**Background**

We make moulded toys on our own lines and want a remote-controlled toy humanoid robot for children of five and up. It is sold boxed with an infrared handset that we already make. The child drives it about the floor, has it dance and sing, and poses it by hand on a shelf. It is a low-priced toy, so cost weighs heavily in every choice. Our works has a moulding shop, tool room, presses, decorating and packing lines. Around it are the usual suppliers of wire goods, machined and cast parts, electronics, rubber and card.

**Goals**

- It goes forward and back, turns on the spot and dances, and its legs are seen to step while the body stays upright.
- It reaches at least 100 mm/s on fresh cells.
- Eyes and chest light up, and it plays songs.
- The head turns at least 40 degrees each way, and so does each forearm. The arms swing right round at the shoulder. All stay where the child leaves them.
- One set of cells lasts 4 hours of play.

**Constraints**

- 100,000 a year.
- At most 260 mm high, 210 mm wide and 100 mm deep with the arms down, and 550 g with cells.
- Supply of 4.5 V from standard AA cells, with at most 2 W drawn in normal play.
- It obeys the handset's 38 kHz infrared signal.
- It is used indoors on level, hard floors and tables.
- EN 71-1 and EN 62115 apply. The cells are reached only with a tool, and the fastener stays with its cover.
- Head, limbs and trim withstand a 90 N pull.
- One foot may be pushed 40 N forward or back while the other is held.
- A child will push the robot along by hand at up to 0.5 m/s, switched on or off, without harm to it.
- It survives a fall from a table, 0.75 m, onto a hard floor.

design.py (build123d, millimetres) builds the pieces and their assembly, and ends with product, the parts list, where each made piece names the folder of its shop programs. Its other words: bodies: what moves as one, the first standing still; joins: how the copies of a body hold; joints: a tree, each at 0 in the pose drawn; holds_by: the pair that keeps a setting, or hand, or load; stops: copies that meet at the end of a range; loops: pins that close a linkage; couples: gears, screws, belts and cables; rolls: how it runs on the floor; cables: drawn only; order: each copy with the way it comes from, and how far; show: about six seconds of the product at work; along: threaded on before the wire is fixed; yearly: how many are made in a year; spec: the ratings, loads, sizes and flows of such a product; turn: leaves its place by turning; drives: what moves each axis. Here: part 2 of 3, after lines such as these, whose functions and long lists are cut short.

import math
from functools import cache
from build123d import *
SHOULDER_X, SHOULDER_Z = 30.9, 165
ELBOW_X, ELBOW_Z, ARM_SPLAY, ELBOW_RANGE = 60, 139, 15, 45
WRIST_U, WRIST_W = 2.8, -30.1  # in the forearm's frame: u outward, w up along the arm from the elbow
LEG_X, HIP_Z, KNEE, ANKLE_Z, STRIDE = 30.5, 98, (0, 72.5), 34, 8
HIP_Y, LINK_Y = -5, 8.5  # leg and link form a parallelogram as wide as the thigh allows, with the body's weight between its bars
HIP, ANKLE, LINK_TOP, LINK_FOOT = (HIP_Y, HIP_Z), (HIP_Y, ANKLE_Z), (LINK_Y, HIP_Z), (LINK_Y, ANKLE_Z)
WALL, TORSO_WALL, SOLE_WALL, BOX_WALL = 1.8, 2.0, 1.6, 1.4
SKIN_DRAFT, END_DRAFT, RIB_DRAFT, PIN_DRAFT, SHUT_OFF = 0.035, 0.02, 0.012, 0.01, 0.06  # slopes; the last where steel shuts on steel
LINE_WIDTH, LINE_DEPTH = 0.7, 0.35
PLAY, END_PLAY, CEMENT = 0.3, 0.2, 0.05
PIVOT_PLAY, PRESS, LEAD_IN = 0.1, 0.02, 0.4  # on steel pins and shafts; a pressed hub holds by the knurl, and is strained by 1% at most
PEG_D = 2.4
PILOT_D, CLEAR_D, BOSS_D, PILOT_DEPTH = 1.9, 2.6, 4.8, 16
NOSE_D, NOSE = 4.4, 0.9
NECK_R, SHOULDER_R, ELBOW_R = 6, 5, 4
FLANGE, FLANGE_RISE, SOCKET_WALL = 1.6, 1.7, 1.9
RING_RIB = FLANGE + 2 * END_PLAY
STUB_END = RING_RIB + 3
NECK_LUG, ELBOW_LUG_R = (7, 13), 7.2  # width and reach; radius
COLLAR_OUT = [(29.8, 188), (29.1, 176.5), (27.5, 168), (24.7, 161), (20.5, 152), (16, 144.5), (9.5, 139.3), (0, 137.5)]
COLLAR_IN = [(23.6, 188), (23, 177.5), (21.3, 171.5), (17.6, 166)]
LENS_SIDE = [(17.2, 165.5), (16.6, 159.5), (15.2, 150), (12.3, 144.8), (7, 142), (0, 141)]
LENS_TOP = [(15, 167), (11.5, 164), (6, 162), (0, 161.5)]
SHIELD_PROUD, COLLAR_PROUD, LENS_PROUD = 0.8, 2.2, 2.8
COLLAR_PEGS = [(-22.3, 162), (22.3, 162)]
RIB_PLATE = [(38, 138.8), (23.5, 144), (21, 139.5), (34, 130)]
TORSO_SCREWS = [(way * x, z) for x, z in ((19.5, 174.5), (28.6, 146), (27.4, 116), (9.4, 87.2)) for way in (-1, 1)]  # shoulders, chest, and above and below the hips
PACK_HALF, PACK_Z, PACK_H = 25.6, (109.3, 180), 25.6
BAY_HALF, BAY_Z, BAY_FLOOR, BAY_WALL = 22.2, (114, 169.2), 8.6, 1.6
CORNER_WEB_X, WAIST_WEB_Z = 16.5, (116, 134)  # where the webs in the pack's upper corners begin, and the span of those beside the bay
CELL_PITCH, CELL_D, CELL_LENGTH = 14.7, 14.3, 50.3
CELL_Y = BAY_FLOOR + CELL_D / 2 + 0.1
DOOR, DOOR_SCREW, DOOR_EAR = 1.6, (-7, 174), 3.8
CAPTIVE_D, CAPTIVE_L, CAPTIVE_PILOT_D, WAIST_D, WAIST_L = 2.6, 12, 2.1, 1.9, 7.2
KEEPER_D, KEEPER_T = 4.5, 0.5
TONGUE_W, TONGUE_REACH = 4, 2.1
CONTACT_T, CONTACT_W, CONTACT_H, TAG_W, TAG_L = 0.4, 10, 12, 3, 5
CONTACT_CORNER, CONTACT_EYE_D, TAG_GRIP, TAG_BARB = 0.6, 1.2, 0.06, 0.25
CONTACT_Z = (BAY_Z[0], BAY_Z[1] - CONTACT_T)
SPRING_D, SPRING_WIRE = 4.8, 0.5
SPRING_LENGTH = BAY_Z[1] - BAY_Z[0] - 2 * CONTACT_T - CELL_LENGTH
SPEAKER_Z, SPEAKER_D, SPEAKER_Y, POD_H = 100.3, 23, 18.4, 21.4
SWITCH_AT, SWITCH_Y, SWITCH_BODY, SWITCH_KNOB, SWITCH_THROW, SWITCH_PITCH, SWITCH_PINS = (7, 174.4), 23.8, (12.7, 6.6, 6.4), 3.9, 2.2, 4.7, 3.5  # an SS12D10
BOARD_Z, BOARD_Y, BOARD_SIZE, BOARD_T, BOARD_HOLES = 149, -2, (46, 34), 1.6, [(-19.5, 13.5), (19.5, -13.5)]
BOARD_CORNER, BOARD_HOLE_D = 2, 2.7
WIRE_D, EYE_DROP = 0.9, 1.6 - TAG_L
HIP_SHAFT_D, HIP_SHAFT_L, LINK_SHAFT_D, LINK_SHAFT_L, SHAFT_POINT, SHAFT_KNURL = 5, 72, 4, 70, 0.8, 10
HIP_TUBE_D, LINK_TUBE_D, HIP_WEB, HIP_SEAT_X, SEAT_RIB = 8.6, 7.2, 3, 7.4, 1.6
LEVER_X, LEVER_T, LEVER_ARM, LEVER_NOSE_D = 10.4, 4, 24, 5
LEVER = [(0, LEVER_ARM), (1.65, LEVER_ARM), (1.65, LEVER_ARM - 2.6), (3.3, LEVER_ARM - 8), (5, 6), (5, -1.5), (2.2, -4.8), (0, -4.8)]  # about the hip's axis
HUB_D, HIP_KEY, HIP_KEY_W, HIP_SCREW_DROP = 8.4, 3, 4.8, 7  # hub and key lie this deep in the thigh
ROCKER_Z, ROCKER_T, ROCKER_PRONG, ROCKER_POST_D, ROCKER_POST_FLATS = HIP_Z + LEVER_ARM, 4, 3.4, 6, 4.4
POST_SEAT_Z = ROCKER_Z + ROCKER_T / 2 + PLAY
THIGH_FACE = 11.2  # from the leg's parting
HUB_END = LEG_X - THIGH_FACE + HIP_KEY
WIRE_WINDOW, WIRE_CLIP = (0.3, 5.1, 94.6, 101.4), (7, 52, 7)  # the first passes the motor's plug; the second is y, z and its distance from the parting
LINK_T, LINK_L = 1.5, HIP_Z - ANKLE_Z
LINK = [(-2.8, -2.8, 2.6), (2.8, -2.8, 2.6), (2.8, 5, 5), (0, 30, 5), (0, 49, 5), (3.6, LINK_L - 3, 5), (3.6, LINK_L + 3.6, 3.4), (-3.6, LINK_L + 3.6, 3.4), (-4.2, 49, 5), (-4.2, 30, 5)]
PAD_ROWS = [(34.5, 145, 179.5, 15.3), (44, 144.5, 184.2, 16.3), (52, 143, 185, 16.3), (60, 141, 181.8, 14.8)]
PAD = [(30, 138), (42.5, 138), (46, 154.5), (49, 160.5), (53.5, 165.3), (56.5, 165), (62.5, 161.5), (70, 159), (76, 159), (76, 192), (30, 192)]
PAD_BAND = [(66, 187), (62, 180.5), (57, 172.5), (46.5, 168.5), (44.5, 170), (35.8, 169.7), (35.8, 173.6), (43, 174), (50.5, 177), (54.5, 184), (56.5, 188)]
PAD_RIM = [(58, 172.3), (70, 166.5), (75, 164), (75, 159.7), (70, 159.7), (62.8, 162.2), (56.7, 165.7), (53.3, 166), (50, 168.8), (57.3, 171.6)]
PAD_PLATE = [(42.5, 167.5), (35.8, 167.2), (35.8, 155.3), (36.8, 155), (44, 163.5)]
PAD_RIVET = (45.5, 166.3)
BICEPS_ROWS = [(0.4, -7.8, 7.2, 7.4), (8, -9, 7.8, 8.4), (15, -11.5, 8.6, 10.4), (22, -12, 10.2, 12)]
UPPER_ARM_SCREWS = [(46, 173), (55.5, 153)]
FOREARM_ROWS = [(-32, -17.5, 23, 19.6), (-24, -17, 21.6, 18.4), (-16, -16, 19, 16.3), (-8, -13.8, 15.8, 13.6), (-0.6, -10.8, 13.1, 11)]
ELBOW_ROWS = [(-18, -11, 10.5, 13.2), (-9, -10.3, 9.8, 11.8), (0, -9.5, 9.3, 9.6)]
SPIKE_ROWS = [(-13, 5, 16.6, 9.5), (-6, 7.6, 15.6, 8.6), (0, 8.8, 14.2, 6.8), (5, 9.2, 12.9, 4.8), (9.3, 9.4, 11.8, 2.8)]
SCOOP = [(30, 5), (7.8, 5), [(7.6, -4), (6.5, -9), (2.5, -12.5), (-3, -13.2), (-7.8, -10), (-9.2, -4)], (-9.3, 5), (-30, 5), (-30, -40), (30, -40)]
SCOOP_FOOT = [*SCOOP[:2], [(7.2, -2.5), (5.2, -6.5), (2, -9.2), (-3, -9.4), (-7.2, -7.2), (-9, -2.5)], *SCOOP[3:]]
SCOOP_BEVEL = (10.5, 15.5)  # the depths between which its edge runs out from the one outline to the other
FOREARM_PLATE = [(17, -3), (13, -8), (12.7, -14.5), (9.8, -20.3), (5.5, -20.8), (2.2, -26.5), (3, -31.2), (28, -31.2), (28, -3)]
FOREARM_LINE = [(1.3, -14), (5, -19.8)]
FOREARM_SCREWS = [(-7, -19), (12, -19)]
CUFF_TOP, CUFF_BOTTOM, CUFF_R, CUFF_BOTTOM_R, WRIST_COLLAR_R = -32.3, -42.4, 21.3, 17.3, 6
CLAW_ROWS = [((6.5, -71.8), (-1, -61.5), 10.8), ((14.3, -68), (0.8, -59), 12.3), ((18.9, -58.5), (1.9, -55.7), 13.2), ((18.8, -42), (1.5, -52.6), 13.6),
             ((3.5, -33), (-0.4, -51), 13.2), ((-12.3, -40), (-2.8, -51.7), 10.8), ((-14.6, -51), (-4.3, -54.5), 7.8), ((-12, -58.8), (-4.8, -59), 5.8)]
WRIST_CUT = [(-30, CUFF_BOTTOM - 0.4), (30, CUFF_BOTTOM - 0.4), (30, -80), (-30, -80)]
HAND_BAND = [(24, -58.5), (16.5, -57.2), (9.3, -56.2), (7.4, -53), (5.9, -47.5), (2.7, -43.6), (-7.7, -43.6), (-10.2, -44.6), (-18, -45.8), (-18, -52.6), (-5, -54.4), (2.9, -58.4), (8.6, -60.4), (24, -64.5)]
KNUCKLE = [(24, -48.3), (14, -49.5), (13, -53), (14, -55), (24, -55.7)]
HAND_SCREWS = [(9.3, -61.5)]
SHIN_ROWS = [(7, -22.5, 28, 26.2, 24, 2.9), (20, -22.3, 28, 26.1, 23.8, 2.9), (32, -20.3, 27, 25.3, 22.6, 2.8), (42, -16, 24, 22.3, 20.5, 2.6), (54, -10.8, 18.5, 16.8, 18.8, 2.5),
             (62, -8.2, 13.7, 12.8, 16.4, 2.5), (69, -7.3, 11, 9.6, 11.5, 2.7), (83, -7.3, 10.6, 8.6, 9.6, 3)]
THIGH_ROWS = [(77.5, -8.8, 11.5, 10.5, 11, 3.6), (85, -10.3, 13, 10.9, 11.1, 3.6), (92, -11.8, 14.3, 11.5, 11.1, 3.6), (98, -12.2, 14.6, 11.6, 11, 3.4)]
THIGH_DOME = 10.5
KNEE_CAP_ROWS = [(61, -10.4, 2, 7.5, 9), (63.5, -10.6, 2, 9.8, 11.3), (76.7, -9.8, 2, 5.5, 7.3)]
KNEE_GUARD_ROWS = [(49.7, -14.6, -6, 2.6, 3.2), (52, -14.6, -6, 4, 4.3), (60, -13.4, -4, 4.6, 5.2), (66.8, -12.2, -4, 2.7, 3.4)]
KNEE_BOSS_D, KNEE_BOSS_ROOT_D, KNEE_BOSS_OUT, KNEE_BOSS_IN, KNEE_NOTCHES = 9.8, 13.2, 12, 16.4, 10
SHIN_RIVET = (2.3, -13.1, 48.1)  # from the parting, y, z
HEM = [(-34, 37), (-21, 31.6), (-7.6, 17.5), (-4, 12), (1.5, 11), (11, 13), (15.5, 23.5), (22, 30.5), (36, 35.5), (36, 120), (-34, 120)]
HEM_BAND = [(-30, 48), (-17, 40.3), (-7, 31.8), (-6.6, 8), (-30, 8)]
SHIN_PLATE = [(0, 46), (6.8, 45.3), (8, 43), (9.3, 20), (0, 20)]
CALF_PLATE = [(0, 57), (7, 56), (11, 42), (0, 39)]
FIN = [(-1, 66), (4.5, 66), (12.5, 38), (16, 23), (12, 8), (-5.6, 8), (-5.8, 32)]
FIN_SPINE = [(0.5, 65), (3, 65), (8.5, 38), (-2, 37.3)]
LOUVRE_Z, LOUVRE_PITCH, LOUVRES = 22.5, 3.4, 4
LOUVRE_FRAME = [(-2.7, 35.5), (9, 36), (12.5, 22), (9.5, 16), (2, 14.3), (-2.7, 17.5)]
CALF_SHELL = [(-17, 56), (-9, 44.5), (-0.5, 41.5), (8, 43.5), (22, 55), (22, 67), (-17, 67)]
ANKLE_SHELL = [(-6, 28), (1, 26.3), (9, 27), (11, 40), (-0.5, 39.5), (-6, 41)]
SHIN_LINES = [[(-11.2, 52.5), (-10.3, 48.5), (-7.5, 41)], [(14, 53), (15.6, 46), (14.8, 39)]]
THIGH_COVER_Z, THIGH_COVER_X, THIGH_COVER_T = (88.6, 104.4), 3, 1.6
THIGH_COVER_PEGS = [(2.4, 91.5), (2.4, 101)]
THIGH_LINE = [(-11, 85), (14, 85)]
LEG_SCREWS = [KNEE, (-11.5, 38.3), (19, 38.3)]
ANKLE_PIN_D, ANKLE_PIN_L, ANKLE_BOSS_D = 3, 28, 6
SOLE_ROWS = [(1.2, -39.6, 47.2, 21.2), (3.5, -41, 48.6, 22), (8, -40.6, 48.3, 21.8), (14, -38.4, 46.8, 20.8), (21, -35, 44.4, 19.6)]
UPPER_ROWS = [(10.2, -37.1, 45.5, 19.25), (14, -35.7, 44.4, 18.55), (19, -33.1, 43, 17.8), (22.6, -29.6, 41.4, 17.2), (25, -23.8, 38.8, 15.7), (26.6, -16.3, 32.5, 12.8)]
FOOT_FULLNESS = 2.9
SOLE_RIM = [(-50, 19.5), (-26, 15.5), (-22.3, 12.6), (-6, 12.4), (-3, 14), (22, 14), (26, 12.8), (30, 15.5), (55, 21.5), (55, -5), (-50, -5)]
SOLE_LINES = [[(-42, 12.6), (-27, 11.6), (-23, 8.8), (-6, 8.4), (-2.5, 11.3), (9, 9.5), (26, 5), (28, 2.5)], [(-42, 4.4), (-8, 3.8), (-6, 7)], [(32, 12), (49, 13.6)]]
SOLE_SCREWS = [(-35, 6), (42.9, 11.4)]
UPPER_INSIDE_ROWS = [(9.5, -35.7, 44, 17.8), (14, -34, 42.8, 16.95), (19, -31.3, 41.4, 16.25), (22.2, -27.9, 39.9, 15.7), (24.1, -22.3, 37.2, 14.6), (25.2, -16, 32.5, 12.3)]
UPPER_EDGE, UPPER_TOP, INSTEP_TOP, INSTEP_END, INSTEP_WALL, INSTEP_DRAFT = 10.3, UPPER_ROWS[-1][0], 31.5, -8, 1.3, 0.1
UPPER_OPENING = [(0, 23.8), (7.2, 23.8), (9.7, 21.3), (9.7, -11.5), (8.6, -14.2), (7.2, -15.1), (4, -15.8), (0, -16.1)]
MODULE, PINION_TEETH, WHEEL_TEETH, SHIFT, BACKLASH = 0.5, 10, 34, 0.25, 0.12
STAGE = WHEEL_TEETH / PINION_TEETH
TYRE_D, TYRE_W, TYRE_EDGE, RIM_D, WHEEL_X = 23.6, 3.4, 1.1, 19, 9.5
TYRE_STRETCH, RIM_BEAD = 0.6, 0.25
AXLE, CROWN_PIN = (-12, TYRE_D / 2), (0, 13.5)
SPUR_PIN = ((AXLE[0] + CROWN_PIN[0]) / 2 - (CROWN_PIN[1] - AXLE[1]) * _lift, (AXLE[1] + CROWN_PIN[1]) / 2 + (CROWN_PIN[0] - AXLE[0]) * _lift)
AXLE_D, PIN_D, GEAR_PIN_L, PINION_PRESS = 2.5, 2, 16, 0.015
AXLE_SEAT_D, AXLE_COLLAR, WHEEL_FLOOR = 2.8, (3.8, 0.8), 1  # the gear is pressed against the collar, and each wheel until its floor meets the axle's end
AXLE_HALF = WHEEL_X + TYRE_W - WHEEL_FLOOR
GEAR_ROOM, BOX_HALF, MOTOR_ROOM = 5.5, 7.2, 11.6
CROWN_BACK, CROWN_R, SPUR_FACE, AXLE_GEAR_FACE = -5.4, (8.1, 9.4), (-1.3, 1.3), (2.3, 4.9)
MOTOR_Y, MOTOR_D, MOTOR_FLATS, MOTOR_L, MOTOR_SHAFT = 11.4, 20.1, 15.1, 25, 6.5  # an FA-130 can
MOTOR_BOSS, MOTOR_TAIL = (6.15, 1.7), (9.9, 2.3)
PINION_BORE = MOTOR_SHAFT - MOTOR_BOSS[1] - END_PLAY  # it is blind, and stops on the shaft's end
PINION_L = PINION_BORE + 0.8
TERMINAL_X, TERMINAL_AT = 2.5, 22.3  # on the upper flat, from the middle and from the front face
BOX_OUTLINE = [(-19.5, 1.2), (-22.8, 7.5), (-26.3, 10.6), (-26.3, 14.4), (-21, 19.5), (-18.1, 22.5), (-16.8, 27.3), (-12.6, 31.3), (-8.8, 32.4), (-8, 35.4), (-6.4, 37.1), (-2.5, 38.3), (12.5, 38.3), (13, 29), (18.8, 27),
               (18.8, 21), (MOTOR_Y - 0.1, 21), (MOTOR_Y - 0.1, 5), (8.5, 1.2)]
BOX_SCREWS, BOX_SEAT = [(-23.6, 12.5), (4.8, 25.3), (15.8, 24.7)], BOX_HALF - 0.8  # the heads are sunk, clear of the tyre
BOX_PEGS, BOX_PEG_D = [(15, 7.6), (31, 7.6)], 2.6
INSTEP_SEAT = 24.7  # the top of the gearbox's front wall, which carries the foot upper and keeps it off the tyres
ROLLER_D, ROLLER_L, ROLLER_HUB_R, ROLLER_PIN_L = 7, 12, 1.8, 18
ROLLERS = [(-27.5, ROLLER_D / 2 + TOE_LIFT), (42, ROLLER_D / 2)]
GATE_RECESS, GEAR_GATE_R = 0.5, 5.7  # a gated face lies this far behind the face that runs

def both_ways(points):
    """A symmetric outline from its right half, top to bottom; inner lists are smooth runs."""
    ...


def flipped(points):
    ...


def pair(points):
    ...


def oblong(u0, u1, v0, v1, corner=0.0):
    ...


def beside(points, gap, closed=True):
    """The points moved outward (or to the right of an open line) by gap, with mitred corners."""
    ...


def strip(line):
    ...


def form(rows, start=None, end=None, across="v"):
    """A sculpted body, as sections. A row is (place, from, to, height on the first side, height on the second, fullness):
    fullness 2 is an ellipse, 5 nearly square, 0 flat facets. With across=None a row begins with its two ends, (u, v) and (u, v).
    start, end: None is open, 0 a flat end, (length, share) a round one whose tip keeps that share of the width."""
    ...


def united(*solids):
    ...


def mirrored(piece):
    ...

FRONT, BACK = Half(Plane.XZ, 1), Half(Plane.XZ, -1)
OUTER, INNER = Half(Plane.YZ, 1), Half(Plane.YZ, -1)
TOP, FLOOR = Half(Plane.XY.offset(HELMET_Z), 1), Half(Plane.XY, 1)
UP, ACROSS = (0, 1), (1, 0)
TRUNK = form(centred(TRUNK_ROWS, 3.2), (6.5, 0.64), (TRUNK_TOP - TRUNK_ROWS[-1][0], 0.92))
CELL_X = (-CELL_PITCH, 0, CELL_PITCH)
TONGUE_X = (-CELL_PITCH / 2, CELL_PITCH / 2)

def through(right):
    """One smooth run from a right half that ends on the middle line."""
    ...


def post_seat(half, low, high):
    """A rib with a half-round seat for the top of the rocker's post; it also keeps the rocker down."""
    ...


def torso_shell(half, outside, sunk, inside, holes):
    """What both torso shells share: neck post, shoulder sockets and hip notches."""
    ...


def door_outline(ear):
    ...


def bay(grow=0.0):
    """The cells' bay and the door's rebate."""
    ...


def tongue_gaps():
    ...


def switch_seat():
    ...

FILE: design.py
def back_holes():
    """Speaker grille, the switch's slot, and the slots for the contacts' tags."""
    grille = [(0, 0)] + [(r * math.cos(2 * math.pi * k / n), r * math.sin(2 * math.pi * k / n)) for r, n in ((3.7, 6), (7.2, 12)) for k in range(n)]
    holes = [BACK.post(x, SPEAKER_Z + z, 1.8, POD_H - 3, POD_H + 1) for x, z in grille if z < 7]
    (x, z), wide, high = SWITCH_AT, (SWITCH_KNOB + SWITCH_THROW) / 2 + PLAY, SWITCH_KNOB / 2 + PLAY
    holes.append(BACK.pocket(oblong(x - wide, x + wide, z - high, z + high), PACK_H - 3, true_at=PACK_H - 3))
    return holes + [BACK.block(oblong(x - TAG_W / 2, x + TAG_W / 2, z, z + CONTACT_T), BAY_FLOOR - 3, BAY_FLOOR + 1, -TAG_GRIP / 2, draft=0) for x in CELL_X for z in CONTACT_Z]


def door_screw_hole():
    """The recess for the keeper, a clear hole as long as the screw's waist, and the pilot."""
    recess = BACK.post(*DOOR_SCREW, KEEPER_D + 0.5, PACK_H - DOOR - KEEPER_T - PLAY, PACK_H)
    return recess + BACK.post(*DOOR_SCREW, CAPTIVE_D + PLAY, PACK_H - WAIST_L, PACK_H, RIB_DRAFT) + BACK.post(*DOOR_SCREW, CAPTIVE_PILOT_D - 0.1, PACK_H - CAPTIVE_L - 0.8, PACK_H, RIB_DRAFT)


@cache
def make_back_shell():
    straps = BACK.panels(TRUNK, SHIELD_PROUD, *pair([(16.5, 187), (31.5, 187), (30.5, 171), (27, 160), (20, 160)])) + BACK.panels(TRUNK, 1.2, *pair(RIB_PLATE))
    speaker_seat = BACK.post(0, SPEAKER_Z, SPEAKER_D + 3, SPEAKER_Y, 30, RIB_DRAFT) - BACK.post(0, SPEAKER_Z, SPEAKER_D - 3, 0, 31)
    x = DOOR_SCREW[0]
    door_boss = BACK.rib(oblong(x - CAPTIVE_D - 0.4, x + CAPTIVE_D + 0.4, BAY_Z[1] + 1, PACK_Z[1] - 1), low=PACK_H - CAPTIVE_L - 2)
    switch_pocket = BACK.rib(oblong(x, SWITCH_AT[0] + SWITCH_BODY[0] / 2 + 3.5, BAY_Z[1] + 0.8, PACK_Z[1] - 0.8), low=SWITCH_Y - 3)
    # Webs join the shoulder screws' wells to the pack's corners, and the bay's sides to the waist
    corner, waist = oblong(CORNER_WEB_X, PACK_HALF - 1.5, BAY_Z[1] + 1, PACK_Z[1] - 1), oblong(BAY_HALF + 1, PACK_HALF + 1, *WAIST_WEB_Z)
    webs = [BACK.rib(outline, low=BAY_FLOOR - BAY_WALL) for outline in (*pair(corner), *pair(waist))]
    inside = [bay(BAY_WALL)[0], bay(BAY_WALL - 0.4)[1], speaker_seat, door_boss, switch_pocket, *webs, *BACK.well_bosses(TORSO_SCREWS)]
    seats = [BACK.post(0, SPEAKER_Z, SPEAKER_D + 2 * CEMENT, SPEAKER_Y - 3, SPEAKER_Y), switch_seat(), door_screw_hole()]
    with BuildPart() as shell:
        add(torso_shell(BACK, straps, [], inside, [*bay(), *BACK.wells(TORSO_SCREWS)]))
        add([*tongue_gaps(), *seats, *back_holes()], mode=Mode.SUBTRACT)
        add([post_seat(BACK, HIP_Y + END_PLAY, BAY_FLOOR - 1), *(BACK.post(x, BOARD_Z + z, BOSS_D, BOARD_Y, BAY_FLOOR - 1, RIB_DRAFT) for x, z in BOARD_HOLES)])
        add([BACK.pilot(x, BOARD_Z + z, BOARD_Y, BAY_FLOOR - BAY_WALL - BOARD_Y - 0.2) for x, z in BOARD_HOLES], mode=Mode.SUBTRACT)
    return shell.part


def collar_outline():
    inner = beside(through(LENS_SIDE), -0.4, False)
    return [through(COLLAR_OUT), flipped(COLLAR_IN), inner[::-1], COLLAR_IN[::-1]]


@cache
def make_collar():
    pegs = [FRONT.post(*p, PEG_D, 18, 30) for p in COLLAR_PEGS]
    with BuildPart() as collar:
        add(FRONT.body(TRUNK, COLLAR_PROUD) & FRONT.block(collar_outline(), low=0, true_at=22))
        add(FRONT.lifted(FRONT.body(TRUNK, SHIELD_PROUD)).cut(*pegs), mode=Mode.SUBTRACT)
    return collar.part


@cache
def make_chest_lens():
    with BuildPart() as lens:
        add(FRONT.layer(TRUNK, SHIELD_PROUD, LENS_PROUD, [through(LENS_SIDE), through(LENS_TOP)[::-1]]))
    return lens.part


# ---------------------------------------------------------------- arms (the left one; the right is its mirror image)
ARM_UP = (-math.sin(math.radians(ARM_SPLAY)), math.cos(math.radians(ARM_SPLAY)))
ARM_DOWN = (-ARM_UP[0], -ARM_UP[1])


def on_arm(u, w):
    """From the forearm's frame to (x, z)."""
    return ELBOW_X + u * ARM_UP[1] + w * ARM_UP[0], ELBOW_Z - u * ARM_UP[0] + w * ARM_UP[1]


def limb(rows, full, start, end, across="v"):
    return form([(*row, row[-1], full) for row in rows], start, end, across)


PAD_FORM = limb(PAD_ROWS, 2.4, 0, (11.3, 0.1), "u")
BICEPS = limb([(on_arm(a, w), on_arm(b, w), deep) for w, a, b, deep in BICEPS_ROWS], 2, 0, (13, 0.35), None)
UPPER_ARM = [(PAD_FORM, PAD), (BICEPS, None)]
FOREARM_FORM, SPIKE = limb(FOREARM_ROWS, 2, 0, 0), limb(SPIKE_ROWS, 2.6, 0, (1.2, 0.5))
FOREARM = [(FOREARM_FORM, SCOOP), (limb(ELBOW_ROWS, 2.1, 0, 0), None)]
CLAW = limb(CLAW_ROWS, 2.8, (6.3, 0.15), (4.8, 0.1), None)
HAND = [(CLAW, WRIST_CUT)]
SHOULDER_SWIVEL = (SHOULDER_R, (SHOULDER_X, SHOULDER_Z), (-1, 0))
ELBOW_SWIVEL = (ELBOW_R, on_arm(0, -SOCKET_WALL), ARM_DOWN)
FOREARM_SOCKETS = [((0, -SOCKET_WALL), (0, -1)), ((WRIST_U, WRIST_W), UP)]


def spigot_bore(half, r, origin, way, root):
    return half.rod(2 * (r - WALL), origin, way, -root, STUB_END + 0.4)


def screwed(half, places):
    """Inner bosses and holes of a shell: the front one takes the threads, the back one the heads."""
    return (half.screw_bosses(places), []) if half in (FRONT, OUTER) else (half.well_bosses(places), half.wells(places))


def upper_arm_bores(half):
    return [spigot_bore(half, *SHOULDER_SWIVEL, 7.4), spigot_bore(half, *ELBOW_SWIVEL, 5.5)]


@cache
def upper_arm(half):
    bosses, wells = screwed(half, UPPER_ARM_SCREWS)
    with BuildPart() as shell:
        add(half.lumps(UPPER_ARM))
        add(half.panels(PAD_FORM, 1.1, PAD_BAND) + half.panels(PAD_FORM, 0.7, PAD_RIM, PAD_PLATE))
        add([half.spigot(*SHOULDER_SWIVEL, 5.2), half.spigot(*ELBOW_SWIVEL, 3.4)])
        add(united(*half.lumps(UPPER_ARM, -WALL)).cut(*bosses), mode=Mode.SUBTRACT)
        add([*upper_arm_bores(half), *wells, Solid.make_sphere(2, Plane(half.at(*PAD_RIVET, 17.7)))], mode=Mode.SUBTRACT)
        add(half.behind(), mode=Mode.SUBTRACT)
        if half is FRONT:
            add(half.boss_noses(UPPER_ARM_SCREWS))
            # The elbow's lug, whose sides meet the stops in the back of the forearm
            top, wide = -SOCKET_WALL - END_PLAY - 0.1, ELBOW_LUG_R * math.cos(math.radians(ELBOW_RANGE))
            lug = half.block([on_arm(u, w) for u, w in oblong(-wide, wide, top - FLANGE + 0.2, top)], 1, ELBOW_LUG_R + 1, true_at=wide)
            add((lug & half.rod(2 * ELBOW_LUG_R, *ELBOW_SWIVEL[1:], 0, RING_RIB)) - half.rod(2 * ELBOW_R, *ELBOW_SWIVEL[1:], -1, STUB_END))
    return shell.part


def forearm_bores(half):
    return [half.socket_bore(ELBOW_R, *socket, SOCKET_WALL + 0.4) for socket in FOREARM_SOCKETS]


@cache
def forearm(half):
    bosses, wells = screwed(half, FOREARM_SCREWS)
    ribs = [rib for socket, width in zip(FOREARM_SOCKETS, (40, 17)) for rib in half.socket_ribs(width, *socket)]
    if half is BACK:  # the elbow's stops, bevelled to take the lug's sides flat on
        inner, slope = ELBOW_R + FLANGE_RISE + PLAY, math.tan(math.radians(ELBOW_RANGE))
        stop = [(ELBOW_LUG_R + slope, -1), (ELBOW_LUG_R + 1.5, -1), (ELBOW_LUG_R + 1.5, 13), (inner - 0.15, 13), (inner, (ELBOW_LUG_R - inner) / slope)]
        ribs += [FLOOR.block(outline, -SOCKET_WALL - 3, -1, draft=0) for outline in pair(stop)]
    edges = ((SCOOP_FOOT, -3), (SCOOP_FOOT, SCOOP_BEVEL[0]), (SCOOP, SCOOP_BEVEL[1]), (SCOOP, 36))
    scoop = Solid.make_loft([half.wire(outline, h, (15 - h) * RIB_DRAFT) for outline, h in edges], ruled=True)
    with BuildPart() as shell:
        add([half.body(FOREARM_FORM) & scoop, *half.lumps(FOREARM[1:])])
        add(half.body(SPIKE))
        add(half.panels(FOREARM_FORM, 0.6, FOREARM_PLATE))
        add(half.grooves(FOREARM_FORM, 0, FOREARM_LINE), mode=Mode.SUBTRACT)
        add(united(*half.lumps(FOREARM, -WALL)).cut(*ribs, *bosses), mode=Mode.SUBTRACT)
        add([*forearm_bores(half), *wells], mode=Mode.SUBTRACT)
        add(half.behind(), mode=Mode.SUBTRACT)
        if half is FRONT:
            add(half.boss_noses(FOREARM_SCREWS))
    return shell.part


@cache
def make_cuff():
    high, hole = CUFF_TOP - CUFF_BOTTOM, WRIST_COLLAR_R + PLAY / 2
    with BuildPart() as cuff:
        with BuildSketch(Plane.XZ):
            with BuildLine():
                Polyline((CUFF_R, high), (CUFF_R - 1.7, high), (CUFF_R - 2.2, 5.3), (CUFF_BOTTOM_R - 0.8, 1.6), (hole + 1.6, 1.6), (hole + 1.5, 4), (hole, 4), (hole + 0.1, 0), (CUFF_BOTTOM_R, 0))
                ThreePointArc((CUFF_BOTTOM_R, 0), (CUFF_R - 1, 4.6), (CUFF_R, high))
            make_face()
        revolve(axis=Axis.Z)
    return cuff.part


def hand_bore(half):
    low = CUFF_BOTTOM - 3.5 - WRIST_W
    return half.turned([(0, low), (WRIST_COLLAR_R - WALL, low), (WRIST_COLLAR_R - WALL, -4.4), (ELBOW_R - WALL, -4.1), (ELBOW_R - WALL, STUB_END + 0.4), (0, STUB_END + 0.4)], (WRIST_U, WRIST_W), UP)


@cache
def hand(half):
    bosses, wells = screwed(half, HAND_SCREWS)
    collar = half.turned([(0, CUFF_BOTTOM - 1.4), (WRIST_COLLAR_R, CUFF_BOTTOM - 1.4), (WRIST_COLLAR_R, CUFF_TOP - 0.2), (0, CUFF_TOP)], (WRIST_U, 0), UP)
    with BuildPart() as shell:
        add(half.lumps(HAND))
        add(half.panels(CLAW, 0.6, HAND_BAND, KNUCKLE))
        add([collar, half.spigot(ELBOW_R, (WRIST_U, WRIST_W), UP, 3.5)])
        add(united(*half.lumps(HAND, -WALL)).cut(*bosses), mode=Mode.SUBTRACT)
        add([hand_bore(half), *wells], mode=Mode.SUBTRACT)
        add(half.behind(), mode=Mode.SUBTRACT)
        if half is FRONT:
            add(half.boss_noses(HAND_SCREWS))
    return shell.part


# ---------------------------------------------------------------- legs (the left one, about its parting plane)
SHIN, THIGH = form(SHIN_ROWS, None, 0), form(THIGH_ROWS, 0, (THIGH_DOME, 0.25))
LEG = [(SHIN, None), (THIGH, None), (form([(*row, 0) for row in KNEE_CAP_ROWS], 0, 0), None), (form([(*row, 0) for row in KNEE_GUARD_ROWS], 0, 0), None)]


def hem(half):
    return half.block(HEM, draft=-SHUT_OFF)


def hip_key(low, grow=0.0):
    """The lever's hub with the key that takes the hip screw, about the hip's axis; it tapers to its end in the thigh."""
    end, half = HUB_END, HIP_KEY_W / 2
    hub = OUTER.post(0, 0, HUB_D + 2 * (grow + RIB_DRAFT * (end - low)), low, end, -RIB_DRAFT)
    return hub + OUTER.block(oblong(-half, half, -HIP_SCREW_DROP - half, 0, 1.2), low, end, grow, end)


def stride_slot(x0, x1, reach):
    """A slot in the thigh for the link shaft, which meets its ends at that angle."""
    with BuildPart() as slot:
        with BuildSketch(Plane.YZ.offset(x0)):
            with BuildLine():
                angle = reach - math.degrees(0.25 / (LINK_Y - HIP_Y)) + 0.2
                swing = CenterArc(HIP, LINK_Y - HIP_Y, -angle, 2 * angle)
            SlotArc(swing, LINK_SHAFT_D + 0.5)
        extrude(amount=x1 - x0, dir=(1, 0, 0))
    return slot.part


def thigh_recess(grow=0.0):
    """The recess for the thigh's cover. Its floor carries the hip shaft's end, and its slot lets a pin lead the link onto its shaft."""
    return OUTER.pocket(oblong(-20, 20, *THIGH_COVER_Z), THIGH_COVER_X - grow, grow=grow, true_at=THIGH_COVER_X)


def knee_notches(half, face):
    turns = [2 * math.pi * k / KNEE_NOTCHES for k in range(KNEE_NOTCHES)]
    spokes = [[(KNEE[0] + r * math.cos(a), KNEE[1] + r * math.sin(a)) for r in (3.6, 6)] for a in turns]
    return [half.pocket(beside(spoke, 0.5, False) + beside(spoke, -0.5, False)[::-1], face - 0.5, face + 1, true_at=face) for spoke in spokes]


def thigh_inside(half):
    """What stands inside a leg shell for hip, link and wires."""
    if half is OUTER:
        floor = half.rib(oblong(-20, 20, THIGH_COVER_Z[0] - WALL, HIP_Z + THIGH_DOME), low=THIGH_COVER_X - WALL)
        return [floor, half.post(*HIP, HIP_SHAFT_D + 3, -3, THIGH_COVER_X, RIB_DRAFT)]
    seat, (y, z, low) = THIGH_FACE - HIP_KEY - WALL, WIRE_CLIP
    key = half.rib(oblong(HIP_Y - 7, HIP_Y + HIP_KEY_W / 2 + WALL, HIP_Z - HIP_SCREW_DROP - HIP_KEY_W / 2 - WALL, HIP_Z), low=seat)
    guide = half.rib(oblong(LINK_Y - 1.4, LINK_Y, HIP_Z - 11, HIP_Z - 5.5), low=THIGH_COVER_X - WALL)
    clip = half.rib(oblong(y - 3, y + 3, z - 0.7, z + 0.7), low=low) - half.block(oblong(y - WIRE_D, y + WIRE_D, z - 2, z + 2), low - 1, low + 3, true_at=low + 3, draft=SHUT_OFF)
    return [half.post(*HIP, HUB_D + 2 * WALL, seat, 36, RIB_DRAFT), key, guide, clip]

@cache
def leg(half):
    bosses, wells = screwed(half, LEG_SCREWS)
    # The ankle pin is pressed into the inner shell, down to a shoulder
    pin_d, pin_end = (ANKLE_PIN_D + PIVOT_PLAY, ANKLE_PIN_L / 2 + PLAY) if half is OUTER else (ANKLE_PIN_D - PRESS, ANKLE_PIN_L / 2)
    ankle = half.post(*ANKLE, ANKLE_BOSS_D, BOX_HALF + PLAY, 36, RIB_DRAFT)
    if half is INNER:  # it is tied to the screw's boss
        ankle += half.rib(beside([ANKLE, LEG_SCREWS[1]], 1.2, False) + beside([ANKLE, LEG_SCREWS[1]], -1.2, False)[::-1], low=BOX_HALF + 1.5)
    ankle = ankle.cut(half.bore(*ANKLE, pin_d, BOX_HALF + PLAY, pin_end), half.post(*ANKLE, 2.4, 0, 37, -RIB_DRAFT))
    plates = [(half.body(SHIN, 2) & way.block(both_ways(outline), low=0)) for way, outline in ((FRONT, SHIN_PLATE), (BACK, CALF_PLATE))]
    with BuildPart() as shell:
        add(half.lumps(LEG))
        add(half.panels(SHIN, 0.8, HEM_BAND))
        add(plates)
        if half is OUTER:
            add(half.panels(SHIN, 1.5, FIN))
            add(half.panels(SHIN, 2.3, FIN_SPINE))
            add(half.recesses(SHIN, 0.5, LOUVRE_FRAME), mode=Mode.SUBTRACT)
            slats = [oblong(-2, 10.8 - 0.8 * k, LOUVRE_Z + k * LOUVRE_PITCH - 1, LOUVRE_Z + k * LOUVRE_PITCH + 1) for k in range(LOUVRES)]
            add(half.panels(SHIN, 1.7, *slats))
            add(half.post(*KNEE, KNEE_BOSS_D, 3, KNEE_BOSS_OUT, -0.04))
            add([half.post(*KNEE, 5.5, KNEE_BOSS_OUT - 0.8, 20), *knee_notches(half, KNEE_BOSS_OUT), *half.grooves(SHIN, 0, *SHIN_LINES)], mode=Mode.SUBTRACT)
            wells += [thigh_recess() - half.post(*HIP, HIP_SHAFT_D + 3, 0, THIGH_COVER_X + 2, -RIB_DRAFT), half.bore(*HIP, HIP_SHAFT_D + 2 * PIVOT_PLAY, 0, 12), stride_slot(0, 6, STRIDE + 1)]
            wells += [half.post(*p, PEG_D + 2 * CEMENT, 0, 6) for p in THIGH_COVER_PEGS]
        else:
            add(half.panels(SHIN, 0.7, CALF_SHELL, ANKLE_SHELL))
            add(half.post(*KNEE, KNEE_BOSS_ROOT_D, 3, KNEE_BOSS_IN, (KNEE_BOSS_D - KNEE_BOSS_ROOT_D) / 2 / (KNEE_BOSS_IN - 3)))
            wells += [hip_key(LEG_X - THIGH_FACE - 2, PIVOT_PLAY / 2).translate((-LEG_X, *HIP)), half.post(*HIP, HIP_SHAFT_D + 2 * PLAY, 5, 15), half.post(HIP_Y, HIP_Z - HIP_SCREW_DROP, CLEAR_D, 5, 15)]
            wells += [stride_slot(-THIGH_FACE - 1, -5, STRIDE), half.pocket(oblong(*WIRE_WINDOW, 0.6), 5, 15, true_at=6), *knee_notches(half, KNEE_BOSS_IN)]
        add([*half.grooves(THIGH, 0, THIGH_LINE), Solid.make_sphere(2, Plane(half.at(SHIN_RIVET[1] - 1.7, SHIN_RIVET[2] + 0.7, SHIN_RIVET[0] + 0.2)))], mode=Mode.SUBTRACT)
        add(united(*half.lumps(LEG, -WALL)).cut(ankle, *bosses, *thigh_inside(half)), mode=Mode.SUBTRACT)
        add(hem(half), mode=Mode.INTERSECT)
        add([*wells, half.behind()], mode=Mode.SUBTRACT)
        if half is OUTER:
            add(half.boss_noses(LEG_SCREWS))
    return shell.part


@cache
def thigh_cover():
    low = THIGH_COVER_X + CEMENT
    pegs = [OUTER.post(*p, PEG_D - 0.05, THIGH_COVER_X - WALL + END_PLAY, 20, RIB_DRAFT) for p in THIGH_COVER_PEGS]
    with BuildPart() as cover:
        add(OUTER.body(THIGH) & OUTER.block(oblong(-20, 20, *THIGH_COVER_Z), low, grow=-0.1, true_at=low))
        add(OUTER.body(THIGH, -THIGH_COVER_T), mode=Mode.SUBTRACT)
        add([peg & OUTER.body(THIGH, -THIGH_COVER_T / 2) for peg in pegs])
    return cover.part


# ---------------------------------------------------------------- feet
SOLE = form([(*row, row[-1], FOOT_FULLNESS) for row in SOLE_ROWS], 0, None)
UPPER, UPPER_INSIDE = (form([(*row, row[-1], FOOT_FULLNESS) for row in rows], None, 0) for rows in (UPPER_ROWS, UPPER_INSIDE_ROWS))


def sole_rim(half):
    return half.block(SOLE_RIM, true_at=18, draft=-SHUT_OFF)


def sole_notches(half):
    """Windows in the floor for the gearbox, its wheels and the rollers."""
    floor = lambda y0, y1, wide: half.block(oblong(y0, y1, 0, 4.2), high=wide, true_at=wide, draft=SHUT_OFF)
    rollers = [half.post(*p, ROLLER_D + 1.8, -3, ROLLER_L / 2 + PLAY, -SHUT_OFF) for p in ROLLERS]
    return [floor(-21.6, 11.5, BOX_HALF + PLAY), floor(AXLE[0] - 9.3, AXLE[0] + 9.3, WHEEL_X + TYRE_W + 0.6), *rollers]


@cache
def sole(half):
    bosses, wells = screwed(half, SOLE_SCREWS)
    bosses += [half.post(*p, 4.6, ROLLER_L / 2 + PLAY, 36, RIB_DRAFT) for p in ROLLERS]
    wells += [half.post(*p, PIN_D + 0.1, 0, ROLLER_PIN_L / 2 + PLAY) for p in ROLLERS]
    bosses += [half.post(*p, 4.8, MOTOR_ROOM + 0.1, 36, RIB_DRAFT) - half.post(*p, BOX_PEG_D + 0.2, MOTOR_ROOM, 37, -RIB_DRAFT) for p in BOX_PEGS]
    if half is OUTER:  # the toe's boss is tied to the floor
        y, z = SOLE_SCREWS[0]
        bosses.append(half.rib(oblong(y - 1.6, y + 1.6, 2, z - 1.3)))
    with BuildPart() as shell:
        add(half.body(SOLE))
        add(half.grooves(SOLE, 0, *SOLE_LINES), mode=Mode.SUBTRACT)
        add(half.body(SOLE, -SOLE_WALL).cut(*bosses), mode=Mode.SUBTRACT)
        add(sole_rim(half), mode=Mode.INTERSECT)
        add([*sole_notches(half), *wells, half.behind()], mode=Mode.SUBTRACT)
        if half is OUTER:
            add(half.boss_noses(SOLE_SCREWS))
    return shell.part


def upper_opening(grow=0.0):
    """The way for the gearbox; its front, grown by a wall, is the instep that rises into the shin."""
    return FLOOR.block(both_ways(UPPER_OPENING), UPPER_TOP - 1.2 if grow else 22, INSTEP_TOP + (not grow), grow, UPPER_TOP, INSTEP_DRAFT)


def under_upper():
    """All below the upper's lower edge, which rises over the heel's screw boss."""
    return OUTER.block([(-50, UPPER_EDGE), (33, UPPER_EDGE), (38, 15.6), (55, 15.6), (55, 0), (-50, 0)], -40, 40, draft=0)


@cache
def make_foot_upper():
    with BuildPart() as upper:
        add(OUTER.whole(UPPER))
        add(FLOOR.pocket(strip([(0, -45), (0, 50)]), low=UPPER_EDGE + 1, true_at=20) - OUTER.whole(UPPER, -LINE_DEPTH), mode=Mode.SUBTRACT)
        add(upper_opening(INSTEP_WALL) & FLOOR.block(oblong(-20, 20, -30, INSTEP_END), true_at=UPPER_TOP, draft=INSTEP_DRAFT))
        add(OUTER.whole(UPPER_INSIDE), mode=Mode.SUBTRACT)
        add([upper_opening(), under_upper()], mode=Mode.SUBTRACT)
    return upper.part


# ---------------------------------------------------------------- the left and right pieces
def make_left_upper_arm_front(): return upper_arm(FRONT)
def make_left_upper_arm_back(): return upper_arm(BACK)
def make_right_upper_arm_front(): return mirrored(upper_arm(FRONT))
def make_right_upper_arm_back(): return mirrored(upper_arm(BACK))
def make_left_forearm_front(): return forearm(FRONT)
def make_left_forearm_back(): return forearm(BACK)
def make_right_forearm_front(): return mirrored(forearm(FRONT))
def make_right_forearm_back(): return mirrored(forearm(BACK))
def make_left_hand_front(): return hand(FRONT)
def make_left_hand_back(): return hand(BACK)
def make_right_hand_front(): return mirrored(hand(FRONT))
def make_right_hand_back(): return mirrored(hand(BACK))
def make_left_leg_outer_shell(): return leg(OUTER)
def make_left_leg_inner_shell(): return leg(INNER)
def make_right_leg_outer_shell(): return mirrored(leg(OUTER))
def make_right_leg_inner_shell(): return mirrored(leg(INNER))
def make_left_thigh_cover(): return thigh_cover()
def make_right_thigh_cover(): return mirrored(thigh_cover())
def make_left_sole_outer_half(): return sole(OUTER)
def make_left_sole_inner_half(): return sole(INNER)
def make_right_sole_outer_half(): return mirrored(sole(OUTER))
def make_right_sole_inner_half(): return mirrored(sole(INNER))


# ---------------------------------------------------------------- battery door and contacts
@cache
def make_battery_door():
    low = PACK_H - DOOR
    with BuildPart() as door:
        with BuildSketch(Plane.XZ.offset(-PACK_H)):
            Polygon(*door_outline(DOOR_SCREW[1] + DOOR_EAR), align=None)
            with Locations(DOOR_SCREW):
                Circle((CAPTIVE_D + PLAY) / 2, mode=Mode.SUBTRACT)
        extrude(amount=DOOR, dir=(0, -1, 0))
        add([BACK.block(oblong(x - TONGUE_W / 2, x + TONGUE_W / 2, BAY_Z[0] - TONGUE_REACH, BAY_Z[0] + 3), low - 1.3, low + 0.1, draft=0) for x in TONGUE_X])
        # Ribs that keep the cells down
        add([BACK.block(oblong(-BAY_HALF + 2, BAY_HALF - 2, z - 0.6, z + 0.6), CELL_Y + CELL_D / 2 + 0.3, low + 0.1, draft=0) for z in (128, 155)])
    return door.part


def contact_outline(cells):
    """A plate across that many cells, with a solder tag under each; the tags' barbs bite into the bay's floor."""
    half, tags = (CONTACT_W + (cells - 1) * CELL_PITCH) / 2, [(k - (cells - 1) / 2) * CELL_PITCH for k in range(cells)]
    side = [(TAG_W / 2, 0), (TAG_W / 2, -0.6), (TAG_W / 2 + TAG_BARB, -0.7), (TAG_W / 2, -1.5), (TAG_W / 2, -TAG_L)]
    feet = [(x + u, v) for x in tags for u, v in (*flipped(side), *side[::-1])]
    return [(-half, 0), *feet, (half, 0), (half, CONTACT_H), (-half, CONTACT_H)], [(x, EYE_DROP) for x in tags]


def contact(cells):
    outline, eyes = contact_outline(cells)
    with BuildPart() as plate:
        with BuildSketch() as blank:
            Polygon(*outline, align=None)
            fillet([v for v in blank.vertices() if not -TAG_L + 1 < v.Y < 1], CONTACT_CORNER)
            with Locations(*eyes):
                Circle(CONTACT_EYE_D / 2, mode=Mode.SUBTRACT)
        extrude(amount=CONTACT_T)
    return plate.part


def make_single_contact(): return contact(1)
def make_double_contact(): return contact(2)


def make_contact_spring():
    with BuildPart() as spring:
        with BuildSketch():
            Circle(SPRING_D / 2)
            Circle(SPRING_D / 2 - SPRING_WIRE, mode=Mode.SUBTRACT)
        extrude(amount=SPRING_LENGTH)
    return spring.part


def make_main_board():
    with BuildPart() as board:
        with BuildSketch():
            RectangleRounded(*BOARD_SIZE, BOARD_CORNER)
            with Locations(*BOARD_HOLES):
                Circle(BOARD_HOLE_D / 2, mode=Mode.SUBTRACT)
        extrude(amount=BOARD_T)
    return board.part


# ---------------------------------------------------------------- hips
@cache
def make_hip_bearing():
    """Two tubes for the shafts, and a web that rises to the rocker's post. The bores are straight in the middle, and open out from there."""
    shoulder, end, land = ROCKER_Z - ROCKER_T / 2 - END_PLAY, LEVER_X - END_PLAY, SHAFT_KNURL / 4
    tubes = [(side, at, shaft, d) for at, shaft, d in ((HIP, HIP_SHAFT_D, HIP_TUBE_D), (LINK_TOP, LINK_SHAFT_D, LINK_TUBE_D)) for side in (OUTER, INNER)]
    with BuildPart() as bearing:
        with BuildSketch(Plane.YZ):
            Polygon((HIP_Y, HIP_Z - 4), (LINK_Y, HIP_Z - 3.3), (LINK_Y + 2, HIP_Z + 2.5), (HIP_Y + 7, HIP_Z + 13), (HIP_Y + 5, shoulder), (HIP_Y - 5, shoulder), (HIP_Y - 4, HIP_Z), align=None)
        extrude(amount=HIP_WEB / 2, both=True)
        with BuildSketch(Plane.XY.offset(shoulder)):
            with Locations((0, HIP_Y)):
                Circle(ROCKER_POST_D / 2)
                Rectangle(ROCKER_POST_FLATS, ROCKER_POST_D + 1, mode=Mode.INTERSECT)
        extrude(amount=POST_SEAT_Z + SEAT_RIB + 1 - shoulder)
        add([side.post(*at, d + 2 * RIB_DRAFT * HIP_SEAT_X, 0, end, -RIB_DRAFT) for side, at, _, d in tubes])
        add([side.bore(*at, shaft - PRESS, -end, 0) + side.post(*at, shaft - PRESS + 2 * PIN_DRAFT * (end - land), -end, -land, -PIN_DRAFT) for side, at, shaft, _ in tubes], mode=Mode.SUBTRACT)
    return bearing.part


def shaft_profile(d, length):
    """A shaft about its middle, pointed at both ends."""
    half, r = length / 2, d / 2
    return [(0, -half), (r - SHAFT_POINT, -half), (r, SHAFT_POINT - half), (r, half - SHAFT_POINT), (r - SHAFT_POINT, half), (0, half)]


def make_hip_shaft(): return revolved(*shaft_profile(HIP_SHAFT_D, HIP_SHAFT_L))
def make_link_shaft(): return revolved(*shaft_profile(LINK_SHAFT_D, LINK_SHAFT_L))


@cache
def make_hip_lever():
    """About the hip's axis, x as on the left side. Its ball nose works in the rocker's fork."""
    middle = LEVER_X + LEVER_T / 2
    with BuildPart() as lever:
        with BuildSketch(Plane.YZ.offset(LEVER_X)):
            Polygon(*both_ways(LEVER)[::-1], align=None)
        extrude(amount=LEVER_T, dir=(1, 0, 0))
        add(Solid.make_sphere(LEVER_NOSE_D / 2, Plane.YZ.offset(middle).shift_origin((middle, 0, LEVER_ARM))) & OUTER.block(oblong(-9, 9, 0, 2 * LEVER_ARM), LEVER_X, LEVER_X + LEVER_T, draft=0))
        add(hip_key(middle))
        add([OUTER.bore(0, 0, HIP_SHAFT_D + PIVOT_PLAY, LEVER_X, LEVER_X + LEVER_T), OUTER.post(0, 0, HIP_SHAFT_D + PIVOT_PLAY, LEVER_X + LEVER_T, HUB_END + 1, PIN_DRAFT)], mode=Mode.SUBTRACT)
        add(INNER.pilot(0, -HIP_SCREW_DROP, -HUB_END, HUB_END - LEVER_X), mode=Mode.SUBTRACT)
    return lever.part


def make_rocker():
    reach, root, gap = LEVER_X + LEVER_T + 0.4, LEVER_X - 0.5, LEVER_NOSE_D + PIVOT_PLAY
    side = gap / 2 + ROCKER_PRONG
    with BuildPart() as rocker:
        with BuildSketch():
            Polygon(*both_ways([(root, side), (reach, gap / 2 + 1.8), (reach, -gap / 2 - 1.8), (root, -side)])[::-1], align=None)
            Circle((ROCKER_POST_D + PIVOT_PLAY) / 2, mode=Mode.SUBTRACT)
            with Locations((-reach, 0), (reach, 0)):
                RectangleRounded(2 * (reach - root), gap, 1, mode=Mode.SUBTRACT)
        extrude(amount=ROCKER_T / 2, both=True)
    return rocker.part


LINK_EYES = [((0, 0), PIN_D + PIVOT_PLAY), ((0, LINK_L), LINK_SHAFT_D + PIVOT_PLAY)]


def make_leg_link():
    with BuildPart() as link:
        with BuildSketch() as blank:
            Polygon(*((y, z) for y, z, _ in LINK), align=None)
            for y, z, radius in LINK:
                fillet(blank.vertices().sort_by_distance((y, z, 0))[0], radius)
            for at, d in LINK_EYES:
                with Locations(at):
                    Circle(d / 2, mode=Mode.SUBTRACT)
        extrude(amount=LINK_T)
    return link.part


# ---------------------------------------------------------------- gearbox (about the foot's middle plane)
def motor_case(half, grow=0.0):
    """The case round the motor's can, bevelled above to clear the heel."""
    z, flat, wide = CROWN_PIN[1], MOTOR_FLATS / 2 + BOX_WALL + 0.1, MOTOR_ROOM
    section = [(-3, z - flat - 0.15), (wide, z - flat), (wide, z + 2), (wide - 1.4, z + 5.7), (7.3, z + flat), (-3, z + flat + 0.15)]
    front, rear = MOTOR_Y - 0.1 - BOX_WALL - grow, MOTOR_Y + MOTOR_L + 0.1 + BOX_WALL + grow
    ends = [(front, 1, grow), (rear, -1, grow)] if grow else [(front, 1, 0), (rear - 1, -1, 0), (rear, -1, -1)]
    return Solid.make_loft([Wire.make_polygon([half.at(y + way * (h - wide) * RIB_DRAFT, v, h) for h, v in beside(section, out)]) for y, way, out in ends], ruled=True)


def gearbox_notches(half):
    """Half bores for the motor's two bosses, the window over its terminals, the gap that the instep covers, and the slot for the link."""
    rear = MOTOR_Y + MOTOR_L
    return [half.rod(MOTOR_BOSS[0] + 0.1, (0, CROWN_PIN[1]), ACROSS, MOTOR_Y - 2, MOTOR_Y + 1), half.rod(MOTOR_TAIL[0] + 0.2, (0, CROWN_PIN[1]), ACROSS, rear - 1, rear + 2),
            half.block(oblong(rear - 6.5, rear - 1.6, CROWN_PIN[1] + 6, CROWN_PIN[1] + 9.5), high=TERMINAL_X + 1.5, true_at=TERMINAL_X + 1.5, draft=SHUT_OFF),
            half.block([(-20, INSTEP_SEAT), (-14.3, INSTEP_SEAT), (-13.5, 31.5), (-20, 31.5)], high=BOX_HALF + 0.6, true_at=BOX_HALF, draft=SHUT_OFF),
            half.block(oblong(LINK_Y - 4.3, LINK_Y + 5.2, ANKLE_Z - 3.4, ANKLE_Z + 5), high=LINK_T / 2 + END_PLAY, true_at=0)]


@cache
def gearbox(half):
    pins, link = (CROWN_PIN, SPUR_PIN), LINK_FOOT
    bosses = [half.post(*p, BOSS_D - 0.2, -3, 9, RIB_DRAFT) for p in BOX_SCREWS] + [half.post(*link, 4.4, LINK_T / 2 + END_PLAY, 9, RIB_DRAFT)]
    bosses.append(half.rib([(HIP_Y + y, ANKLE_Z + z) for y, z in both_ways([(3, 3.6), (3, -1), (1.3, -2.9)])], high=9))
    if half is INNER:  # a post that keeps the spur gear off the crown's teeth
        bosses.append(half.post(SPUR_PIN[0] - 2, SPUR_PIN[1] + 2.4, 2.2, END_PLAY - SPUR_FACE[0], 9, RIB_DRAFT))
    # The pins are pressed into the case down to its floor and stand square; the cover finds them by its lead-ins
    pin_d, pin_end = (PIN_D + PIVOT_PLAY, GEAR_PIN_L / 2 + 0.1) if half is OUTER else (PIN_D - PRESS, GEAR_PIN_L / 2)
    holes = [half.bore(*p, pin_d, mouth, pin_end) for p, mouth in (*((p, GEAR_ROOM) for p in pins), (link, LINK_T / 2 + END_PLAY))]
    holes += [half.bore(*AXLE, AXLE_D + 0.2, GEAR_ROOM, 12), half.post(*ANKLE, ANKLE_PIN_D + PIVOT_PLAY + 2 * RIB_DRAFT * (BOX_HALF + 1), -1, 12, -RIB_DRAFT)]
    holes += [half.pilot(*p, -NOSE) if half is OUTER else half.post(*p, CLEAR_D + 0.15, -1, 12, -RIB_DRAFT) for p in BOX_SCREWS]
    with BuildPart() as box:
        add(half.block(BOX_OUTLINE, -2, BOX_HALF, true_at=BOX_HALF))
        add([motor_case(half), *(half.post(*p, 4.6, 6, GEAR_PIN_L / 2 + 0.9) for p in (*pins, link)), *(half.post(*p, BOX_PEG_D, 11, MOTOR_ROOM + 3) for p in BOX_PEGS)])
        add(half.block(BOX_OUTLINE, -4, GEAR_ROOM, -BOX_WALL, BOX_HALF).cut(*bosses), mode=Mode.SUBTRACT)
        add([motor_case(half, -BOX_WALL), *gearbox_notches(half), *holes], mode=Mode.SUBTRACT)
        add(half.behind(), mode=Mode.SUBTRACT)
        if half is OUTER:
            add([half.post(*p, BOSS_D - 0.2, -NOSE, 0) - half.pilot(*p, -NOSE) for p in BOX_SCREWS[1:]])
        else:
            add([half.post(*p, BOSS_D, -1, NOSE) for p in BOX_SCREWS[1:]] + [half.post(*p, 4.6, BOX_SEAT, BOX_HALF + 1.5) for p in BOX_SCREWS], mode=Mode.SUBTRACT)
    return box.part


def make_gearbox_case(): return gearbox(INNER)
def make_gearbox_cover(): return gearbox(OUTER)


PRESSURE_ANGLE = math.radians(20)


def half_tooth(teeth, shift, r):
    """Half the angle that an involute tooth takes at radius r."""
    pitch_r, involute = MODULE * teeth / 2, lambda a: math.tan(a) - a
    thick = MODULE * (math.pi / 2 + 2 * shift * math.tan(PRESSURE_ANGLE)) - BACKLASH / 2
    return thick / (2 * pitch_r) + involute(PRESSURE_ANGLE) - involute(math.acos(min(pitch_r * math.cos(PRESSURE_ANGLE) / r, 1)))


def gear_face(teeth, height):
    """A spur gear's outline at that height, with a tooth on +x; pinions are shifted out and wheels in."""
    shift, addendum = (SHIFT, 0.9) if teeth == PINION_TEETH else (-SHIFT, 1)
    pitch_r = MODULE * teeth / 2
    root, tip = pitch_r + MODULE * (shift - 1.25), pitch_r + MODULE * (shift + addendum)
    foot = max(root, pitch_r * math.cos(PRESSURE_ANGLE))
    edges = []
    for k in range(teeth):
        spot = lambda r, way, n=k: (r * math.cos(a := 2 * math.pi * n / teeth + way * half_tooth(teeth, shift, r)), r * math.sin(a), height)
        for way in (-1, 1):
            edges.append(Edge.make_three_point_arc(spot(foot, way), spot((foot + tip) / 2, way), spot(tip, way)))
            if foot > root:
                edges.append(Edge.make_line(spot(root, way), spot(foot, way)))
        edges += [Edge.make_line(spot(tip, -1), spot(tip, 1)), Edge.make_line(spot(root, 1), spot(root, -1, k + 1))]
    return Face(Wire(edges))


def crown_tooth():
    """A face gear's tooth on +x: at each radius it is the rack that rolls with the motor's pinion there."""
    root, tip = MODULE * (PINION_TEETH / 2 + SHIFT + 1.35), MODULE * (PINION_TEETH / 2 + SHIFT - 0.9)
    wires = []
    for r in CROWN_R:
        rolling = r / STAGE
        slope = math.tan(math.acos(MODULE * PINION_TEETH / 2 * math.cos(PRESSURE_ANGLE) / rolling))
        half = lambda d: min(rolling * (math.pi / PINION_TEETH - half_tooth(PINION_TEETH, SHIFT, rolling)) - BACKLASH / 2 + (d - rolling) * slope, 0.66)
        wires.append(Wire.make_polygon([(r, way * half(d), -d) for way, d in ((-1, root + 0.1), (1, root + 0.1), (1, tip), (-1, tip))]))
    return Solid.make_loft(wires, ruled=True), -root


def bored(d, low, high):
    return Solid.make_cylinder(d / 2, high - low, Plane.XY.offset(low))


def gate_recess(r0, r1, face):
    """A ring groove in a gear's flat face, in which the gate's scar stays clear of what the gear runs on."""
    return revolved((r0, face), (r1, face), (r1 - GATE_RECESS, face + GATE_RECESS), (r0 + GATE_RECESS, face + GATE_RECESS))


@cache
def make_motor_pinion():
    with BuildPart() as pinion:
        extrude(gear_face(PINION_TEETH, 0), PINION_L, dir=(0, 0, 1))
        add(FLOOR.bore(0, 0, PIN_D - PINION_PRESS, 0, PINION_BORE), mode=Mode.SUBTRACT)
    return pinion.part


@cache
def make_crown_gear():
    tooth, floor = crown_tooth()
    with BuildPart() as gear:
        add(bored(2 * CROWN_R[1] + 0.15, CROWN_BACK, floor))
        with PolarLocations(0, WHEEL_TEETH):
            add(tooth)
        extrude(gear_face(PINION_TEETH, floor), SPUR_FACE[1] + END_PLAY - floor, dir=(0, 0, 1), taper=0.6)
        add(FLOOR.post(0, 0, 3.95, SPUR_FACE[1], GEAR_ROOM - END_PLAY, -RIB_DRAFT))
        add([FLOOR.post(0, 0, PIN_D + 0.1, CROWN_BACK - 0.1, GEAR_ROOM, 0.01), FLOOR.bore(0, 0, PIN_D, CROWN_BACK, 0)], mode=Mode.SUBTRACT)
        add(gate_recess(2.6, 7.5, CROWN_BACK), mode=Mode.SUBTRACT)
    return gear.part


@cache
def make_spur_gear():
    with BuildPart() as gear:
        extrude(gear_face(WHEEL_TEETH, SPUR_FACE[0]), SPUR_FACE[1] - SPUR_FACE[0], dir=(0, 0, 1))
        extrude(gear_face(PINION_TEETH, SPUR_FACE[1]), GEAR_ROOM - END_PLAY - SPUR_FACE[1], dir=(0, 0, 1))
        add([FLOOR.bore(0, 0, PIN_D + 0.15, SPUR_FACE[0], 9), gate_recess(GEAR_GATE_R - 1.3, GEAR_GATE_R + 1.3, SPUR_FACE[0])], mode=Mode.SUBTRACT)
    return gear.part


@cache
def make_axle_gear():
    with BuildPart() as gear:
        extrude(gear_face(WHEEL_TEETH, AXLE_GEAR_FACE[0]), AXLE_GEAR_FACE[1] - AXLE_GEAR_FACE[0], dir=(0, 0, 1))
        add(bored(5.4, AXLE_GEAR_FACE[1], GEAR_ROOM - PLAY))
        add(FLOOR.bore(0, 0, AXLE_SEAT_D - PRESS, AXLE_GEAR_FACE[0] - 0.15, 9), mode=Mode.SUBTRACT)
    return gear.part


def revolved(*profile):
    """A round piece from its (radius, z) outline."""
    with BuildPart() as piece:
        with BuildSketch(Plane.XZ):
            Polygon(*profile, align=None)
        revolve(axis=Axis.Z)
    return piece.part


def pin(d, length):
    end = d / 10
    return revolved((0, 0), (d / 2 - end, 0), (d / 2, end), (d / 2, length - end), (d / 2 - end, length), (0, length))


def axle_profile():
    """About its middle. The gear's seat is thicker than the ends, so that the gear passes over the wheel's knurl."""
    r, seat, (collar, thick), face, end = AXLE_D / 2, AXLE_SEAT_D / 2, AXLE_COLLAR, AXLE_GEAR_FACE[0], GEAR_ROOM - PLAY
    return [(0, -AXLE_HALF), (r - 0.3, -AXLE_HALF), (r, 0.3 - AXLE_HALF), (r, face - thick), (collar / 2, face - thick), (collar / 2, face), (seat, face), (seat, end - 0.4), (r, end),
            (r, AXLE_HALF - 0.3), (r - 0.3, AXLE_HALF), (0, AXLE_HALF)]


def make_axle():
    return revolved(*axle_profile())


def make_drive_wheel():
    """A bead round the rim keeps the tyre on. The bore is blind, and the melt runs round it from the middle with no weld line."""
    bore, hub, web, r, floor = (AXLE_D - PRESS) / 2, BOX_HALF + PLAY - WHEEL_X, 1.4, RIM_D / 2, TYRE_W - WHEEL_FLOOR
    rim = [(r, 0), (r, TYRE_W / 2 - 0.3), (r + RIM_BEAD, TYRE_W / 2), (r, TYRE_W - 0.6), (r - 0.4, TYRE_W), (r - 1.5, TYRE_W), (r - 1.6, web)]
    return revolved((bore + 0.3, hub), (2.8, hub), (2.9, 0), *rim, (2.9, web), (2.8, TYRE_W), (0, TYRE_W), (0, floor), (bore, floor), (bore, hub + 0.3))


def make_tyre():
    bore, r = (RIM_D - TYRE_STRETCH) / 2, TYRE_D / 2
    return revolved((bore, 0), (r - TYRE_EDGE, 0), (r, TYRE_EDGE), (r, TYRE_W - TYRE_EDGE), (r - TYRE_EDGE, TYRE_W), (bore, TYRE_W))


def make_roller():
    bore, r, half = (PIN_D + 0.25) / 2, ROLLER_D / 2, ROLLER_L / 2
    end = [(ROLLER_HUB_R, half), (ROLLER_HUB_R + 0.1, half - GATE_RECESS), (r - 0.35, half - GATE_RECESS), (r - 0.1, half - 0.9)]
    return revolved((bore + 0.11, -half), *((u, -w) for u, w in end), (r, 0), *end[::-1], (bore, half))
